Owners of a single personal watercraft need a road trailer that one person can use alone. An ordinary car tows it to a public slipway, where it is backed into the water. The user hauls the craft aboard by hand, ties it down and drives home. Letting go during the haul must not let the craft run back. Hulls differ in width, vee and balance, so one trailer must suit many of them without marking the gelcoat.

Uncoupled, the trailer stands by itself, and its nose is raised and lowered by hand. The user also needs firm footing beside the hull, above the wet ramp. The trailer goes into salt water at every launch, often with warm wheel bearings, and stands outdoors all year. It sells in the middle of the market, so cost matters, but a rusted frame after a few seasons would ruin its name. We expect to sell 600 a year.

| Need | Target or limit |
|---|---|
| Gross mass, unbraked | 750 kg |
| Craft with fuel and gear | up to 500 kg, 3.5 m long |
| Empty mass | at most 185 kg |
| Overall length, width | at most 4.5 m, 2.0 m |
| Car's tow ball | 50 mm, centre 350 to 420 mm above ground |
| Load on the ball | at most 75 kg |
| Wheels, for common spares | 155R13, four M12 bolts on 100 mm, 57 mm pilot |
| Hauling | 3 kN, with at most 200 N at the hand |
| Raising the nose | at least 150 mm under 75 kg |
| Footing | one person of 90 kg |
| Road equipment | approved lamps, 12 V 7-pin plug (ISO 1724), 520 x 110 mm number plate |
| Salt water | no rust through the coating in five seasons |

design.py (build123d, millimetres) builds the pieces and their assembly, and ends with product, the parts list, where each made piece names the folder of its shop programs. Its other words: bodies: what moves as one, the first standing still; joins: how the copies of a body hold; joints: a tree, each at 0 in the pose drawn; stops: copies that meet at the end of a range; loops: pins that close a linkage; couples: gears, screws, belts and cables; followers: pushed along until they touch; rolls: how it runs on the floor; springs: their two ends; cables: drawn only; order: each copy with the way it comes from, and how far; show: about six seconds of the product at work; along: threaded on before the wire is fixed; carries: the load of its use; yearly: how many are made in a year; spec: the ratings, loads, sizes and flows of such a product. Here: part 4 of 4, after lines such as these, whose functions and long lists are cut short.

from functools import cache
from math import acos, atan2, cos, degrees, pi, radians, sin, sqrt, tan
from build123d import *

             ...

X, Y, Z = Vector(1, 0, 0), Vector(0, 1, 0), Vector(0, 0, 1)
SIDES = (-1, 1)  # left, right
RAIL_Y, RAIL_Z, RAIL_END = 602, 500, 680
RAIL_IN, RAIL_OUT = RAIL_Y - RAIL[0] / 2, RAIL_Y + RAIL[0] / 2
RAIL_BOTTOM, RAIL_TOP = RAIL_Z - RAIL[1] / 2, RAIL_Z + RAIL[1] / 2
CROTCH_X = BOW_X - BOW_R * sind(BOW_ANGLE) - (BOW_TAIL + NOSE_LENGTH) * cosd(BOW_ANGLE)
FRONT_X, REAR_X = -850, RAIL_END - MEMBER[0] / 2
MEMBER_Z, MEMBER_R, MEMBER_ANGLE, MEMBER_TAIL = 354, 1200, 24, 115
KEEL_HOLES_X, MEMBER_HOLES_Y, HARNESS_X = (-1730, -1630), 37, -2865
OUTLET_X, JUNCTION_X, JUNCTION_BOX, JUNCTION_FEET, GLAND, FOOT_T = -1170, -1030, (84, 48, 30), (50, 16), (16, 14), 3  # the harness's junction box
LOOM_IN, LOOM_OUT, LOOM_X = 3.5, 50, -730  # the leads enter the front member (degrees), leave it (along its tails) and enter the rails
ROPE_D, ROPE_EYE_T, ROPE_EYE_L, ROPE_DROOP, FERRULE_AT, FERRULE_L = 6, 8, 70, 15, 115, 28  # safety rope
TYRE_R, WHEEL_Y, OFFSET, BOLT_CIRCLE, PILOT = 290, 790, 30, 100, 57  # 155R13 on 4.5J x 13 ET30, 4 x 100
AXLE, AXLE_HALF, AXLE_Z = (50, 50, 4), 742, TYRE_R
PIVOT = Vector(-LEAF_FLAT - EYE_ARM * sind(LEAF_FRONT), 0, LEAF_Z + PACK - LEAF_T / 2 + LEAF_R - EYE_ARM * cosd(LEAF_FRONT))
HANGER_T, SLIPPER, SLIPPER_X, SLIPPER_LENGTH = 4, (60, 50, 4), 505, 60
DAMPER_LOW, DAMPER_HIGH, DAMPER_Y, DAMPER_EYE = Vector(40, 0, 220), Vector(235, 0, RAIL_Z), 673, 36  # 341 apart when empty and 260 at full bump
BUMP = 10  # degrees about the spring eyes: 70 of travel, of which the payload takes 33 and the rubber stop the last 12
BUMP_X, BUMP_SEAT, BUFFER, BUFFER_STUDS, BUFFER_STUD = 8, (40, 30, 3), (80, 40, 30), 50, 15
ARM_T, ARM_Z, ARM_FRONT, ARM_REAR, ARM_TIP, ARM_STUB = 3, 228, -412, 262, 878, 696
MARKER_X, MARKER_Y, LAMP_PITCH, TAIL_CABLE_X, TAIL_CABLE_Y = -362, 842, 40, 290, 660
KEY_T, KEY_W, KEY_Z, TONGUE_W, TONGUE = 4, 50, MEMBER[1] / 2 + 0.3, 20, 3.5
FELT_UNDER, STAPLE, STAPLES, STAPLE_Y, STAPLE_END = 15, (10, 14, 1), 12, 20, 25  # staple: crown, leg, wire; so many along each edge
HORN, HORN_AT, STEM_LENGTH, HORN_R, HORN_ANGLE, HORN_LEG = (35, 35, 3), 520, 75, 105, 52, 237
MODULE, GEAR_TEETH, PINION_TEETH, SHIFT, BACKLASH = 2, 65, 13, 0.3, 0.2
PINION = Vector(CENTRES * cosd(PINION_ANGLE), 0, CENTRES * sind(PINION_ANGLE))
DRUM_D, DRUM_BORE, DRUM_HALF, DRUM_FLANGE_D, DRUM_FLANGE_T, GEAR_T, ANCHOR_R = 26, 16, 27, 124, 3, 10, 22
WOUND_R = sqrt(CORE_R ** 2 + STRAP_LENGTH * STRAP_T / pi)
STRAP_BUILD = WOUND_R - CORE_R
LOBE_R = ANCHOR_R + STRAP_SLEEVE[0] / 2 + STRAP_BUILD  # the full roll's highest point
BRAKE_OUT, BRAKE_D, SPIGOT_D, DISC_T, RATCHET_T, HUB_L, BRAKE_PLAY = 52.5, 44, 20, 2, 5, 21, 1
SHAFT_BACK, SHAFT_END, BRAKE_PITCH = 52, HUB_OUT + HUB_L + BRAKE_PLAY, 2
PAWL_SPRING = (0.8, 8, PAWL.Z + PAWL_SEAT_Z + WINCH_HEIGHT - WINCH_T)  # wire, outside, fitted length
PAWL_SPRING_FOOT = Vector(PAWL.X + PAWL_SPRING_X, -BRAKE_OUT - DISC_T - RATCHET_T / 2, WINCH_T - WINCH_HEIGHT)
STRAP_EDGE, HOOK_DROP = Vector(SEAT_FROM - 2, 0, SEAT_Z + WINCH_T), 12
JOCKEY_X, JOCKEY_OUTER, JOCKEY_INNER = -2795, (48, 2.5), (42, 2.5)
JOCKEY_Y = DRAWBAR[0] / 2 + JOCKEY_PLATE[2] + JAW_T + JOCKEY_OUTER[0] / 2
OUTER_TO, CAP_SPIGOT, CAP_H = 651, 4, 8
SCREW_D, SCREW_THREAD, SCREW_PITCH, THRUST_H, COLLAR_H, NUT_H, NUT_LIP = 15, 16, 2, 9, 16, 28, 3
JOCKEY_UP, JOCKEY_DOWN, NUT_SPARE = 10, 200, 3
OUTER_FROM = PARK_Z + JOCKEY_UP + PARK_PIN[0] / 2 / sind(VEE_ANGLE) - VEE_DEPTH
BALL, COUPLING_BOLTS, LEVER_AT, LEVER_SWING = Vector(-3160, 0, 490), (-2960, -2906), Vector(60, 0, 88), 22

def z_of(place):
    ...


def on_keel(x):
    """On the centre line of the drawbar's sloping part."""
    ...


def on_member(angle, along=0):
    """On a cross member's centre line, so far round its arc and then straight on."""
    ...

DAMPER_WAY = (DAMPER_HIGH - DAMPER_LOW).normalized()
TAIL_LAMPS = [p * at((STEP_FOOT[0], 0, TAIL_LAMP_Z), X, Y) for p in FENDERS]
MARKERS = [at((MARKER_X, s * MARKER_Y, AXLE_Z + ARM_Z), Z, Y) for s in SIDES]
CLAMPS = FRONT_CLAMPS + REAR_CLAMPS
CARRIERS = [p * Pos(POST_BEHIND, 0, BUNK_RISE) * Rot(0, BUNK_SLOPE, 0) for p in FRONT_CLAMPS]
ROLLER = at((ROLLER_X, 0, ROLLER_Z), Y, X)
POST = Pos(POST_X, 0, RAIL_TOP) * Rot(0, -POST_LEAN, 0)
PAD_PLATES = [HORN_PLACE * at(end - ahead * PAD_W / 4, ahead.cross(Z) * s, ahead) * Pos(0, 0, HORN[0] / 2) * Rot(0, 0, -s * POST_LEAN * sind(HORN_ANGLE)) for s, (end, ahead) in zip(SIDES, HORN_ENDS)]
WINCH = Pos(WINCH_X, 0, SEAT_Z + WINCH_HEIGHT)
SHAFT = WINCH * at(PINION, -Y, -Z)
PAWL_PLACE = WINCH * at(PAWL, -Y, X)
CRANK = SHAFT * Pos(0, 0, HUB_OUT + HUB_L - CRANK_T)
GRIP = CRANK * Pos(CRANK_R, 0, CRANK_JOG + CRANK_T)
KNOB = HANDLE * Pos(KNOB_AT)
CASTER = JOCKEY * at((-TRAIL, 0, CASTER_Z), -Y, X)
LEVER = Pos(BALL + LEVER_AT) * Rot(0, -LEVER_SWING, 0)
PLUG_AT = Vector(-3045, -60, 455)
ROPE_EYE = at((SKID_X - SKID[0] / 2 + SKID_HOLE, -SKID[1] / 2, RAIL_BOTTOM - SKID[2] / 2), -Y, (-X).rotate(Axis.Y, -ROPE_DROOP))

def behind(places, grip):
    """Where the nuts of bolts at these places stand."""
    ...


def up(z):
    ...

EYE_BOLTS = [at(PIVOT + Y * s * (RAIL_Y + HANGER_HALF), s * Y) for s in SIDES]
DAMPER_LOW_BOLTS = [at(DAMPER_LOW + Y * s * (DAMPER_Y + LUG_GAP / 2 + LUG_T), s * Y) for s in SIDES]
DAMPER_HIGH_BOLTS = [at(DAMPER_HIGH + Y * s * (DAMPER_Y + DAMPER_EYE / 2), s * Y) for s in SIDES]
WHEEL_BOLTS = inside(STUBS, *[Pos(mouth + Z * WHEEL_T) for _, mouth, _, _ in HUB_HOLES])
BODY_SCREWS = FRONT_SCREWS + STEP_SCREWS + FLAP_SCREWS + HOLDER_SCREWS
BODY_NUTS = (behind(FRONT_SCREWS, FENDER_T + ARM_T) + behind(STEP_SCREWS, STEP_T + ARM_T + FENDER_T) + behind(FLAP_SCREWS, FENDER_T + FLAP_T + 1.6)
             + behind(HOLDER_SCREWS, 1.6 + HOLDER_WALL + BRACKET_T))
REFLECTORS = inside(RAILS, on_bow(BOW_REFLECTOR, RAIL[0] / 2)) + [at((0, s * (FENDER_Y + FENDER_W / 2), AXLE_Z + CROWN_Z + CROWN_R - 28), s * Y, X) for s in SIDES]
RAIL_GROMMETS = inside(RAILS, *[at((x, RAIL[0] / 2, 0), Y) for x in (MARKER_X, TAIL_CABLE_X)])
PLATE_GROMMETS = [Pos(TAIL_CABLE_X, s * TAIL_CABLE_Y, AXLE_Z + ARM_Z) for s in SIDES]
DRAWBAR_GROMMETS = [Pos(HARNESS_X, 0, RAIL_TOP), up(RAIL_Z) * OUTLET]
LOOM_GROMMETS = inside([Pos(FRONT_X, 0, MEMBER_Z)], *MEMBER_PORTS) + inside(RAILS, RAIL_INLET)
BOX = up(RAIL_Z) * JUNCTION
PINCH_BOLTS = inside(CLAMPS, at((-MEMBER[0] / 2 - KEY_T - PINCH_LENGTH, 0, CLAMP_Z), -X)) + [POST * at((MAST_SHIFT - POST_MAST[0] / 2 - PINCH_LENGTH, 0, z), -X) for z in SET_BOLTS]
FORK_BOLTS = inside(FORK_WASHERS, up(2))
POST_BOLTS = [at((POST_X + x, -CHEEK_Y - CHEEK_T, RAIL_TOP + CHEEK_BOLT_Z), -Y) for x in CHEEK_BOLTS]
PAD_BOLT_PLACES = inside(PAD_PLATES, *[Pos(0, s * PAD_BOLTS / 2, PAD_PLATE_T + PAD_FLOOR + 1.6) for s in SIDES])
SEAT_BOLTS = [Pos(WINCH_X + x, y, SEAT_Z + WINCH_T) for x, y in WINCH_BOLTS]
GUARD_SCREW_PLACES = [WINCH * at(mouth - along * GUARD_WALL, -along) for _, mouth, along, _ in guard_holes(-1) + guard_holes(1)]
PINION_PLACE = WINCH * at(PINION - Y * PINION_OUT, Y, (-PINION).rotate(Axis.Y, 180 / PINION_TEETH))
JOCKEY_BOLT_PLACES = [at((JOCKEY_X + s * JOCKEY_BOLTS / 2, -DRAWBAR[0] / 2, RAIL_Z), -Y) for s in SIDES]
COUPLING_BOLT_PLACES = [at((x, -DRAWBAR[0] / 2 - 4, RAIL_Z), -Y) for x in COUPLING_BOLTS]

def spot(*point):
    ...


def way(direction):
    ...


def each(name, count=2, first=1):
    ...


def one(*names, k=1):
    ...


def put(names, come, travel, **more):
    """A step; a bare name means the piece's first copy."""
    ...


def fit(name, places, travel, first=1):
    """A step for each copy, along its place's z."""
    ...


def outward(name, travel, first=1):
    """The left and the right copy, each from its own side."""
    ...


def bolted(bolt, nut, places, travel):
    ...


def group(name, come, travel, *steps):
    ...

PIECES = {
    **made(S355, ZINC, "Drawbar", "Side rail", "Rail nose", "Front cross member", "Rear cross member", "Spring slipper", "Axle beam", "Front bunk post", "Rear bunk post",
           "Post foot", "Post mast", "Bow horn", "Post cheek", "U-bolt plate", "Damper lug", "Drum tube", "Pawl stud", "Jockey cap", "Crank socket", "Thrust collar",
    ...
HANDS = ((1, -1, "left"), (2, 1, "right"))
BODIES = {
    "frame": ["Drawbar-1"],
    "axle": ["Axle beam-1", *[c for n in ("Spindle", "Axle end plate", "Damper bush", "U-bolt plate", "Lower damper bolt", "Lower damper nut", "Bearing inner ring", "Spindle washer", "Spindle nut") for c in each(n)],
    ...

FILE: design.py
# Welds are MAG, made before the zinc: fillets, flare welds behind the clamp's jaws, two plug welds into each spindle, and a dressed butt weld at each rail nose.
# The axle is welded in a jig that holds both bearing seats in line.
WELDS = [("Drawbar-1", "Drawbar end plate-1"), ("Drawbar end plate-1", "Front cross member-1"), ("Drawbar-1", "Skid-1"), ("Side rail-1", "Plate bracket-1"),
         *[(f"Side rail-{k}", c) for k, _, hand in HANDS for c in one("Rail nose", "Spring hanger", "Spring slipper", "Bump seat", "Lashing eye", "Damper spacer", k=k)
           + one("Front cross member", "Rear cross member", f"{hand.title()} front arm", f"{hand.title()} rear arm")],
         *[pair for k in (1, 2) for pair in (("Drawbar-1", f"Rail nose-{k}"), ("Axle beam-1", f"Spindle-{k}"), ("Axle beam-1", f"Axle end plate-{k}"), ("Axle beam-1", f"U-bolt plate-{k}"),
                                             one("Axle end plate", "Spindle", k=k),
                                             one("Bunk carrier", "Front bunk post", k=k), one("Bunk carrier", "Rear bunk post", k=k), ("Post foot-1", f"Post cheek-{k}"),
                                             ("Lashing eye-3", f"Post cheek-{k}"), ("Post foot-1", f"Weld nut-{k + 4}"), ("Bow horn-1", f"Pad plate-{k}"), ("Jockey plate-1", f"Clamp jaw-{k}"))],
         *zip(each("Post clamp", 4), each("Weld nut", 4)), *[("Axle beam-1", c) for c in each("Damper lug", 4)],
         *[one(a, b) for a, b in (("Post mast", "Winch seat"), ("Post mast", "Horn stem"), ("Horn stem", "Bow horn"), ("Drum tube", "Drum gear"), ("Drum tube", "Drum flange"), ("Crank hub", "Winch crank"),
                                  ("Winch frame", "Winch cheek"), ("Winch cheek", "Pawl stud"), ("Clamp jaw", "Clamp nut"), ("Jockey outer tube", "Jockey cap"),
                                  ("Crank socket", "Jockey crank"), ("Jockey inner tube", "Caster fork"), ("Jockey inner tube", "Caster plate"), ("Caster fork", "Caster plate"))]]

PRESSED = [*[one("Hub", n, k=k) for k in (1, 2) for n in ("Bearing outer ring", "Hub cap")], *zip(one("Winch cheek", "Winch frame"), each("Shaft bush")),
           *[one(a, b) for a, b in (("Pinion", "Pinion pin"), ("Pinion shaft", "Pinion pin"), ("Thrust collar", "Collar pin"), ("Jockey screw", "Collar pin"),
                                    ("Crank socket", "Socket pin"), ("Jockey screw", "Socket pin"), ("Jockey screw", "Stop pin"),
                                    ("Jockey inner tube", "Parking pin"), ("Winch frame", "Spring peg"))]]
JOINS = [*[[*pair, "weld"] for pair in WELDS], *[[*pair, "press"] for pair in PRESSED],
         *[[*one(*pair, k=k), "glue"] for pair in (("Bunk core", "Bunk felt"), ("Marker lamp", "Marker lens")) for k in (1, 2)],
         *[[a, b, "glue"] for a, b in zip(each("Side reflector", 4), each("Side rail") + each("Fender"))],
         ["Jockey inner tube-1", "Jockey nut-1", "crimp"], *[["Drawbar-1", c, "crimp"] for c in each("Rivet nut")],
         *[[c, "Jockey outer tube-1", "clamp"] for c in each("Clamp jaw")], ["Strap-1", "Drum tube-1", "linked"]]

# Settings that are no joints here: the jockey's tube slides 180 up in its clamp for towing, the bunks rise 90 in steps of 30 and slide along the cross members,
# the winch post slides along the drawbar and rises 70, and the keel roller moves 33 in its slots
JOINTS = [
    {"name": "suspension", "type": "hinge", "on": "frame", "moves": "axle", "at": spot(PIVOT), "axis": [0, -1, 0], "range": [0, BUMP]},
    {"name": "plug", "type": "ball", "on": "frame", "moves": "plug", "at": spot(PLUG_AT), "axis": [0, 0, 1], "range": [-10, 10], "slack": True},
    *[joint for k, s, hand in HANDS for joint in (
        {"name": f"{hand} wheel", "type": "hinge", "on": "axle", "moves": f"{hand} wheel", "at": spot(0, s * WHEEL_Y, AXLE_Z), "axis": [0, 1, 0]},
        {"name": f"{hand} damper eye", "type": "hinge", "on": "axle", "moves": f"{hand} damper tube", "at": spot(DAMPER_LOW + Y * s * DAMPER_Y), "axis": [0, 1, 0]},
        {"name": f"{hand} damper", "type": "slide", "on": f"{hand} damper tube", "moves": f"{hand} damper rod", "at": spot(DAMPER_HIGH + Y * s * DAMPER_Y), "axis": way(-DAMPER_WAY)})],
    {"name": "roller", "type": "hinge", "on": "frame", "moves": "roller", "at": spot(ROLLER.position), "axis": [0, 1, 0]},
    {"name": "winch", "type": "hinge", "on": "frame", "moves": "pinion", "at": spot(SHAFT.position), "axis": [0, 1, 0], "range": [-360 * GEAR_TEETH / PINION_TEETH, 0], "holds_by": ["Pawl-1", "Ratchet wheel-1"]},
    {"name": "brake", "type": "screw", "on": "pinion", "moves": "crank", "at": spot(CRANK.position), "axis": [0, -1, 0], "pitch": BRAKE_PITCH, "range": [0, 360 * BRAKE_PLAY / BRAKE_PITCH]},
    {"name": "brake slip", "type": "hinge", "on": "pinion", "moves": "ratchet", "at": spot((SHAFT * up(BRAKE_OUT + DISC_T)).position), "axis": [0, 1, 0], "holds_by": ["Friction disc-2", "Ratchet wheel-1"]},
    {"name": "grip", "type": "hinge", "on": "crank", "moves": "grip", "at": spot(GRIP.position), "axis": [0, 1, 0]},
    {"name": "drum", "type": "hinge", "on": "frame", "moves": "drum", "at": spot(WINCH.position), "axis": [0, 1, 0]},
    {"name": "strap", "type": "cord", "on": "frame", "moves": "hook", "at": spot(STRAP_EDGE), "axis": [0, 0, -1], "range": [0, 2 * pi * WOUND_R]},
    {"name": "pawl", "type": "hinge", "on": "frame", "moves": "pawl", "at": spot(PAWL_PLACE.position), "axis": [0, -1, 0], "range": [-1, 12]},
    {"name": "jockey crank", "type": "hinge", "on": "frame", "moves": "jockey screw", "at": spot(JOCKEY_X, JOCKEY_Y, OUTER_TO), "axis": way(Z),
     "range": [-360 * JOCKEY_UP / SCREW_PITCH, 360 * JOCKEY_DOWN / SCREW_PITCH]},
    {"name": "knob", "type": "hinge", "on": "jockey screw", "moves": "knob", "at": spot(KNOB.position), "axis": way(Z)},
    {"name": "jockey", "type": "turn-slide", "on": "frame", "moves": "jockey leg", "at": spot(JOCKEY_X, JOCKEY_Y, OUTER_FROM), "axis": way(-Z), "range": {"slide": [-JOCKEY_UP, JOCKEY_DOWN], "turn": [-180, 180]}},
    {"name": "caster", "type": "hinge", "on": "jockey leg", "moves": "caster", "at": spot(CASTER.position), "axis": [0, 1, 0]},
    {"name": "coupling", "type": "hinge", "on": "frame", "moves": "lever", "at": spot(LEVER.position), "axis": [0, 1, 0], "range": [0, LEVER_SWING], "holds_by": ["Coupling lever-1", "Coupling body-1"]},
]


def cable(d, *points, finish="black rubber"):
    """Through (point, direction) pairs on the frame."""
    return {"d": d, "finish": finish, "through": [["plug" if p is PLUG_AT else "frame", spot(p), way(v)] for p, v in points]}


SPARE_TURN = [(Vector(-3036 + 6 * k, 0, RAIL_Z) + (Z * 56).rotate(Axis.X, -90 * k), Y.rotate(Axis.X, -90 * k)) for k in range(4)] + [((-3000, -30, 552), (1, 1, 0.4))]  # unwound to reach the car


def heading(place, x, z):
    """A point beside a place, going along its x."""
    return (place * Pos(x, 0, z)).position, Plane(place).x_dir


def port(place, sense):
    """Into (-1) or out of (1) a grommet."""
    return place.position, z_of(place) * sense


GLAND_AT = JUNCTION_BOX[0] / 2 + GLAND[1], JUNCTION_BOX[2] / 2


def harness(s, x):
    """From the junction box through the front cross member and into a rail as far as x."""
    k, member = (s + 1) // 2, [Pos(FRONT_X, 0, MEMBER_Z) * on_member(LOOM_IN + s * 3 if a is None else s * a) * Rot(0, 0, s * 90) for a in (None, 12, 18, MEMBER_ANGLE)]
    return [heading(BOX, *GLAND_AT), port(LOOM_GROMMETS[0], -1), *[heading(p, 0, 0) for p in member], port(LOOM_GROMMETS[1 + k], 1), port(LOOM_GROMMETS[3 + k], -1),
            ((LOOM_X + 50, s * RAIL_Y, RAIL_Z), X), ((x - 40, s * (RAIL_Y - 6), RAIL_Z), X)]


def past_damper(s, x):
    return [((DAMPER_HIGH.X, s * RAIL_Y, RAIL_Z + 19), X), ((x, s * (RAIL_Y - 6), RAIL_Z + 12), X)]


# One seven-core cable, fused in the car, runs straight down the drawbar to the junction box. From its terminals each lamp has an unbroken lead
# with its feeds and the return of pin 3, which passes only through grommets and can be drawn out by itself.
CABLES = [
    cable(8, (PLUG_AT, Z), *SPARE_TURN, ((HARNESS_X - 25, 0, 556), X), port(DRAWBAR_GROMMETS[0], -1), ((HARNESS_X + 22, 0, RAIL_Z + 14), X), ((JOCKEY_X + 120, 0, RAIL_Z + 14), X),
          ((CROTCH_X, 0, RAIL_Z), X), *[heading(up(RAIL_Z) * on_keel(x), 0, 0) for x in (KEEL_HOLES_X[0], OUTLET_X - 60)], port(DRAWBAR_GROMMETS[1], 1), heading(BOX, -GLAND_AT[0], GLAND_AT[1])),
    *[cable(5, *harness(s, MARKER_X), ((MARKER_X, s * RAIL_OUT, RAIL_Z), s * Y), ((MARKER_X, s * (MARKER_Y - 50), RAIL_Z - 8), s * Y), (MARKERS[k - 1].position, Z)) for k, s, _ in HANDS],
    *[cable(7, *harness(s, 100), *past_damper(s, TAIL_CABLE_X - 25), ((TAIL_CABLE_X, s * RAIL_OUT, RAIL_Z), s * Y), ((TAIL_CABLE_X, s * TAIL_CABLE_Y, AXLE_Z + ARM_Z), Z),
            ((TAIL_CABLE_X - 5, s * 715, 595), s * Y), (TAIL_LAMPS[k - 1].position, X)) for k, s, _ in HANDS],
    cable(5, *harness(-1, 100), *past_damper(-1, 400), ((RAIL_END - 4, -RAIL_Y - 6, RAIL_Z - 12), X), ((RAIL_END + 8, -RAIL_Y, RAIL_Z - 12), X)),
    # The safety rope; its loop is dropped over the car's ball before coupling
    cable(ROPE_D, *[((ROPE_EYE * Pos(x, y, ROPE_EYE_T / 2)).position, Plane(ROPE_EYE).x_dir.rotate(Axis.Y, -turn)) for x, y, turn in (
        (ROPE_EYE_L, 0, 0), (FERRULE_AT, -ROPE_D / 2, 0), (FERRULE_AT + FERRULE_L, -ROPE_D / 2, 0), (205, -30, 0), (235, 0, 90), (205, 30, 180),
        (FERRULE_AT + FERRULE_L, ROPE_D / 2, 180), (FERRULE_AT, ROPE_D / 2, 180))], finish="steel"),
    {"d": 4, "finish": "black fabric", "through": [["frame", spot(WINCH.position - Z * (DRUM_D / 2 + STRAP_BUILD + 1)), way(-X)], ["frame", spot(STRAP_EDGE), (-1, 0, -1)],
                                                   ["hook", tuple(Vector(spot(STRAP_EDGE)) - Z * HOOK_DROP), (0, 0, -1)]]},
]


def bunk(k, name):
    """It is lowered through its two clamps while they are slid back, then moved forward onto the tongues."""
    post, normal, back = z_of(CLAMPS[k - 1]), z_of(CARRIERS[k - 1]), X * (TONGUE + 0.5)
    return [{"group": name, "steps": [put(f"Bunk carrier-{k}", Z, 50), put(one("Front bunk post", "Rear bunk post", k=k), -post, 40),
                                      *group(f"{name} board", normal, 30, put(f"Bunk core-{k}", normal, 30), {"put": [f"Bunk felt-{k}"], "in_place": "wound"},
                                             put(each("Staple", 2 * STAPLES, 2 * STAPLES * (k - 1) + 1), -normal, 20)),
                                      put(each("Coach screw", 4, 4 * k - 3), -normal, 60)]},
            {"put": ["@" + name], "path": [way(back), way(post * 260)], "aside": {c: way(back) for n in (k, k + 2) for c in one("Post clamp", "Weld nut", k=n)}}]


POST_UP, POST_BACK = z_of(POST), Plane(POST).x_dir
# Each weldment goes for its zinc before anything is bolted to it, and the harness is pulled in by a draw wire, with its grommets on it; neither is a step here
ORDER = [
    put("Drawbar", Z, 100), put("Skid", -Z, 60), put("Drawbar end plate", X, 30), put("Front cross member", X, 60), *outward("Rail nose", 60), put("Side rail-1", Z, 100), put("Rear cross member", X, 80), put("Side rail-2", Y, 100),
    put(each("Spring hanger"), -Z, 60), put(each("Spring slipper"), -Z, 60), put(each("Bump seat"), -Z, 60), *outward("Lashing eye", 60), *outward("Damper spacer", 60), put("Plate bracket", -Z, 60),
    put(["Left front arm", "Left rear arm"], -Y, 60), put(["Right front arm", "Right rear arm"], Y, 60),
    *fit("Rail grommet", RAIL_GROMMETS, 20), *fit("Grommet", PLATE_GROMMETS, 20), *outward("Hatch cover", 20),
    *fit("Drawbar grommet", DRAWBAR_GROMMETS, 20), *fit("Loom grommet", LOOM_GROMMETS, 15), put(each("Rivet nut"), Y, 20), put("Junction box", Y, 30), put(each("Box screw"), Y, 40),
    put(each("Bump stop"), -Z, 30), *[{"put": [f"Bump stop nut-{k}"], "path": [way(Z * (BUFFER_STUD - BUMP_SEAT[2] + 0.5)), way(X * s * 40)]} for k, s in enumerate(2 * SIDES, 1)],
    {"group": "axle", "steps": [
        put("Axle beam", Z, 60), *outward("Axle end plate", 30), *outward("Spindle", 150), put(each("Damper lug", 4), X - Z, 40), put(each("U-bolt plate"), -Z, 40),
        put(each("Leaf spring"), Z, 40), put(each("U-bolt", 4), Z, 120), put(each("U-bolt nut", 8), -Z, 30)]},
    {"put": ["@axle"], "path": [way(v) for v in ((-2, 0, -1), (-75, 0, -14), (0, 0, -300))]},
    *bolted("Spring bolt", "Spring nut", EYE_BOLTS, 80),
    *[put(one("Damper tube", "Damper rod", "Damper bush", k=k) + [f"Damper bush-{k + 2}"], (1, 0, -2), 200) for k in (1, 2)],
    *bolted("Lower damper bolt", "Lower damper nut", DAMPER_LOW_BOLTS, 70), *bolted("Upper damper bolt", "Upper damper nut", DAMPER_HIGH_BOLTS, 140),
    *[put(one("Marker lamp", "Marker lens", k=k), Z, 30) for k in (1, 2)], put("Plate lamp", Z, 30), put(each("Lamp screw", 6, 5), -Z, 20),
    *outward("Fender", 250), put(each("Mud flap"), -Z, 80),
    *[step for k, s, hand in HANDS for step in group(f"{hand} step", (1, 0, 1), 100, put(f"Step-{k}", Z, 60), put(f"Tail lamp-{k}", X, 30), put(each("Lamp screw", 2, 2 * k - 1), -X, 20))],

    put("Plate holder", X, 40), put(each("Body washer", 4), -X, 10), put(each("Body washer", 2, 5), X, 10), *fit("Body screw", BODY_SCREWS, 25), *fit("Body nut", BODY_NUTS, 15),
    *fit("Side reflector", REFLECTORS, 20),
    *[step for k, s, hand in HANDS for step in group(f"{hand} hub", s * Y, 100, put(f"Hub-{k}", Z, 50), put(one("Bearing inner ring", "Bearing outer ring", k=k), -s * Y, 60), put(f"Hub circlip-{k}", -s * Y, 20))],
    *outward("Spindle washer", 50), *outward("Spindle nut", 50), *outward("Hub cap", 30), *[put(one("Wheel", "Tyre", k=k), s * Y, 200) for k, s, _ in HANDS], *fit("Wheel bolt", WHEEL_BOLTS, 40),
    put(each("Post key", 4), -X, 50),
    *[step for k in range(1, 5) for step in group(f"clamp {k}", -X, 120, put(f"Post clamp-{k}", Z, 50), put(f"Weld nut-{k}", X, 20))],
    *bunk(1, "left bunk"), *bunk(2, "right bunk"),
    put(each("Fork sleeve"), X, 50), put("Roller fork", X, 50), put(each("Fork washer"), X, 10), *bolted("Fork bolt", "Fork nut", FORK_BOLTS, 70),
    put("Keel roller", X, 100), put(each("Roller washer"), X, 60), put("Roller pin", Y, 240), *outward("Pin washer", 15), put(each("Roller clip"), Z, 25),
    *group("post foot", Z, 120, put("Post foot", Z, 50), *outward("Post cheek", 30), put("Lashing eye-3", Z, 30), put(each("Weld nut", 2, 5), -POST_BACK, 20)),
    *bolted("Post bolt", "Post nut", POST_BOLTS, 100),
    *group("post mast", POST_UP, 300, put("Post mast", Z, 50), put("Winch seat", Z, 60), put("Horn stem", POST_BACK, 40), put("Bow horn", POST_BACK, 60), *fit("Pad plate", PAD_PLATES, 30)),
    *[step for k, p in enumerate(PINCH_BOLTS, 1) for step in group(f"pinch bolt {k}", z_of(p), 35, put(f"Pinch bolt-{k}", Z, 30), put(f"Jam nut-{k}", -z_of(p), 30))],
    *fit("Bow pad", PAD_PLATES, 30), *fit("Pad washer", PAD_BOLT_PLACES, 60), *bolted("Pad bolt", "Pad nut", PAD_BOLT_PLACES, 80),
    # The winch is built and tried on the bench, with its three seat bolts in place
    *group("winch", Z, 60, put("Winch frame", Z, 50), put("Winch cheek", Z, 20), put("Pawl stud", -Y, 20), *outward("Shaft bush", 20), put("Spring peg", Z, 15),
           *fit("Seat bolt", SEAT_BOLTS, 40), put("Pawl spring", Z, 15),
           *group("drum", Z, 150, put("Drum tube", Z, 50), put("Drum gear", -Y, 30), put("Drum flange", Y, 30), put("Strap sleeve", PINION.normalized(), 50), put("Strap bolt", Y, 80),
                  {"put": ["Strap-1"], "in_place": "wound"}, put("Drum bush", Y, 90)),
           put("Drum bolt", -Y, 110), put("Drum nut", Y, 25), put("Pinion", PINION.normalized(), 60), put("Drum guard-1", -Y, 30),
           put("Pinion shaft", -Y, 120), put("Pinion pin", -Plane(PINION_PLACE).x_dir, 40), put("Shaft clip", Z, 25), put("Drum guard-2", Y, 30), *fit("Guard screw", GUARD_SCREW_PLACES, 15),
           put("Friction disc-1", -Y, 40), put("Pawl", -Y, 30), put("Pawl clip", -X, 15), put("Ratchet wheel", -Y, 40), put("Friction disc-2", -Y, 40),
           *group("crank", -Y, 40, put("Crank hub", Z, 30), put("Winch crank", -Y, 20), put("Crank grip", -Y, 30), put("Grip screw", -Y, 130), put("Grip nut", Y, 25)),
           put("Stop washer", -Y, 10), put("Stop screw", -Y, 25)),
    *fit("Seat nut", behind(SEAT_BOLTS, 0), 35), put("Hook", -X, 40),
    put(each("Crush sleeve"), Y, 70), *group("jockey clamp", Y, 60, put("Jockey plate", Z, 50), put("Clamp jaw-1", Y, 30), put("Clamp jaw-2", X, 30), put("Clamp nut", -X, 20)),
    *bolted("Jockey bolt", "Jockey plate nut", JOCKEY_BOLT_PLACES, 90),
    *group("jockey tube", Z, 320, put("Jockey outer tube", Z, 50), put("Jockey cap", Z, 20)), put("Clamp screw", X, 40),
    *group("jockey leg", -Z, 450, put("Jockey inner tube", Z, 50), put("Caster fork", -Z, 60), put("Caster plate", -Z, 30), put("Parking pin", X, 60),
           *group("jockey screw", Z, 280, put("Jockey screw", Z, 50), put("Thrust collar", Z, 80), put("Collar pin", X, 40), put(["Thrust shaft ring", "Thrust housing ring"], Z, 60),
                  put("Jockey nut", -Z, 270), put("Stop pin", X, 40)),
           *group("caster", -X, 150, put(["Caster wheel", "Caster tyre"], Z, 50), put("Caster spacer", Y, 70)), put("Caster bolt", -Y, 100), put("Caster nut", Y, 30)),
    *group("jockey crank", Z, 40, put("Crank socket", Z, 30), put("Jockey crank", Z, 30), put("Jockey knob", Z, 60), put("Knob screw", Z, 45)), put("Socket pin", X, 40),
    put("Coupling sleeve-2", -X, 110), put("Coupling sleeve-1", -X, 60), put(["Coupling body", "Coupling lever", "Coupling catch"], Z, 80), *bolted("Coupling bolt", "Coupling nut", COUPLING_BOLT_PLACES, 100),
    put(["Rope eye", "Rope ferrule"], -Y, 30), put("Rope bolt", -Y, 40), put("Rope nut", Y, 20), put("Plug", -Y, 60),
]

PAWL_SPRING_AT = WINCH.position + PAWL_SPRING_FOOT
product = {
    "name": "Jet ski trailer, 750 kg",
    "yearly": 600,
    "pieces": PIECES,
    "bodies": BODIES,
    "joins": JOINS,
    "joints": JOINTS,
    "stops": [{"joint": "suspension", "at": BUMP, "between": ["U-bolt-2", "Bump stop-1"]},
              {"joint": "jockey.slide", "at": -JOCKEY_UP, "between": ["Parking pin-1", "Jockey outer tube-1"]},
              {"joint": "jockey.slide", "at": JOCKEY_DOWN, "between": ["Jockey nut-1", "Stop pin-1"]},
              {"joint": "coupling", "at": LEVER_SWING, "between": ["Coupling lever-1", "Coupling body-1"]},
              {"joint": "brake", "at": 360 * BRAKE_PLAY / BRAKE_PITCH, "between": ["Crank hub-1", "Stop washer-1"]}],
    "loops": [{"between": [f"{hand} damper rod", "frame"], "at": spot(DAMPER_HIGH + Y * s * DAMPER_Y), "axis": [0, 1, 0]} for _, s, hand in HANDS],
    "couples": [{"follows": "drum", "drive": "winch", "ratio": -PINION_TEETH / GEAR_TEETH, "between": ["Drum gear-1", "Pinion-1"]},
                {"follows": "strap", "drive": "drum", "ratio": radians(WOUND_R), "drum": "Strap-1"},
                {"follows": "jockey.slide", "drive": "jockey crank", "ratio": SCREW_PITCH / 360, "between": ["Jockey nut-1", "Jockey screw-1"]}],
    "followers": [{"joint": "pawl", "between": ["Pawl-1", "Ratchet wheel-1"], "toward": -1}],
    "springs": [{"copy": "Pawl spring-1", "from": ["frame", spot(PAWL_SPRING_AT)], "to": ["pawl", spot(PAWL_SPRING_AT + Z * PAWL_SPRING[2])]},
                *[{"copy": f"Leaf spring-{k}", "from": ["axle", spot(PIVOT + Y * s * RAIL_Y)], "to": ["frame", spot(SLIPPER_X, s * RAIL_Y, RAIL_BOTTOM - SLIPPER[2])]} for k, s, _ in HANDS]],
    "rolls": {"along": [-1, 0, 0], "wheels": [["left wheel", "Tyre-1"], ["right wheel", "Tyre-2"], ["caster", "Caster tyre-1"]]},
    "cables": CABLES,
    "order": ORDER,
    "show": [{"move": {"winch": -1080, "brake slip": 1080}, "seconds": 1.5}, {"move": {"winch": 0, "roller": -720}, "seconds": 1.5}, {"move": {"coupling": LEVER_SWING, "jockey crank": -1440}, "seconds": 1},
             {"light": True, "seconds": 0.5}, {"move": {"roll": 500, "suspension": 4}, "seconds": 1}, {"move": {"roll": 900, "suspension": 0}, "seconds": 1}],
    "carries": [{"on": each("Bunk felt"), "newtons": 5820}],
    "spec": {"size": [4110, 1790, None], "grams": 157000, "volts": 12, "use": "vehicle, outdoor, wet", "mates": [["Hub-1", "PCD 100"], ["Hub-2", "PCD 100"]],
             "work": [{"drive": "winch", "by": "arm", "out": "drum", "travel": 360, "newtons": 3000 * LOBE_R},
                      {"drive": "jockey crank", "by": "hand", "out": "jockey.slide", "travel": 200, "newtons": 1500}],
             "loads": [{"on": "Drum tube-1", "newtons": 3000, "way": [1, 0, -0.3]}, {"on": "Coupling body-1", "newtons": 750, "way": [0, 0, -1]},
                       {"on": "Keel roller-1", "newtons": 3000, "way": [0, 0, -1]}, {"on": "Step-1", "newtons": 1000, "way": [0, 0, -1]},
                       {"on": "Caster tyre-1", "newtons": 1500, "way": [0, 0, 1]}, {"on": "Bow pad-1", "newtons": 1500, "way": [-1, 0, 0]},
                       {"on": "Lashing eye-1", "newtons": 1500, "way": [0, 0, 1]},
                       {"on": "Bow pad-2", "newtons": 1500 / cosd(HORN_ANGLE), "way": way(-z_of(PAD_PLATES[1]))},  # the bow, winched in with 3 kN, wedges the pads apart
                       {"on": "Lower damper bolt-1", "newtons": 1500, "way": way(-DAMPER_WAY)}, {"on": "Damper spacer-1", "newtons": 1500, "way": way(DAMPER_WAY)},
                       {"on": "Bump seat-1", "newtons": 4000, "way": [0, 0, 1]}]},
}
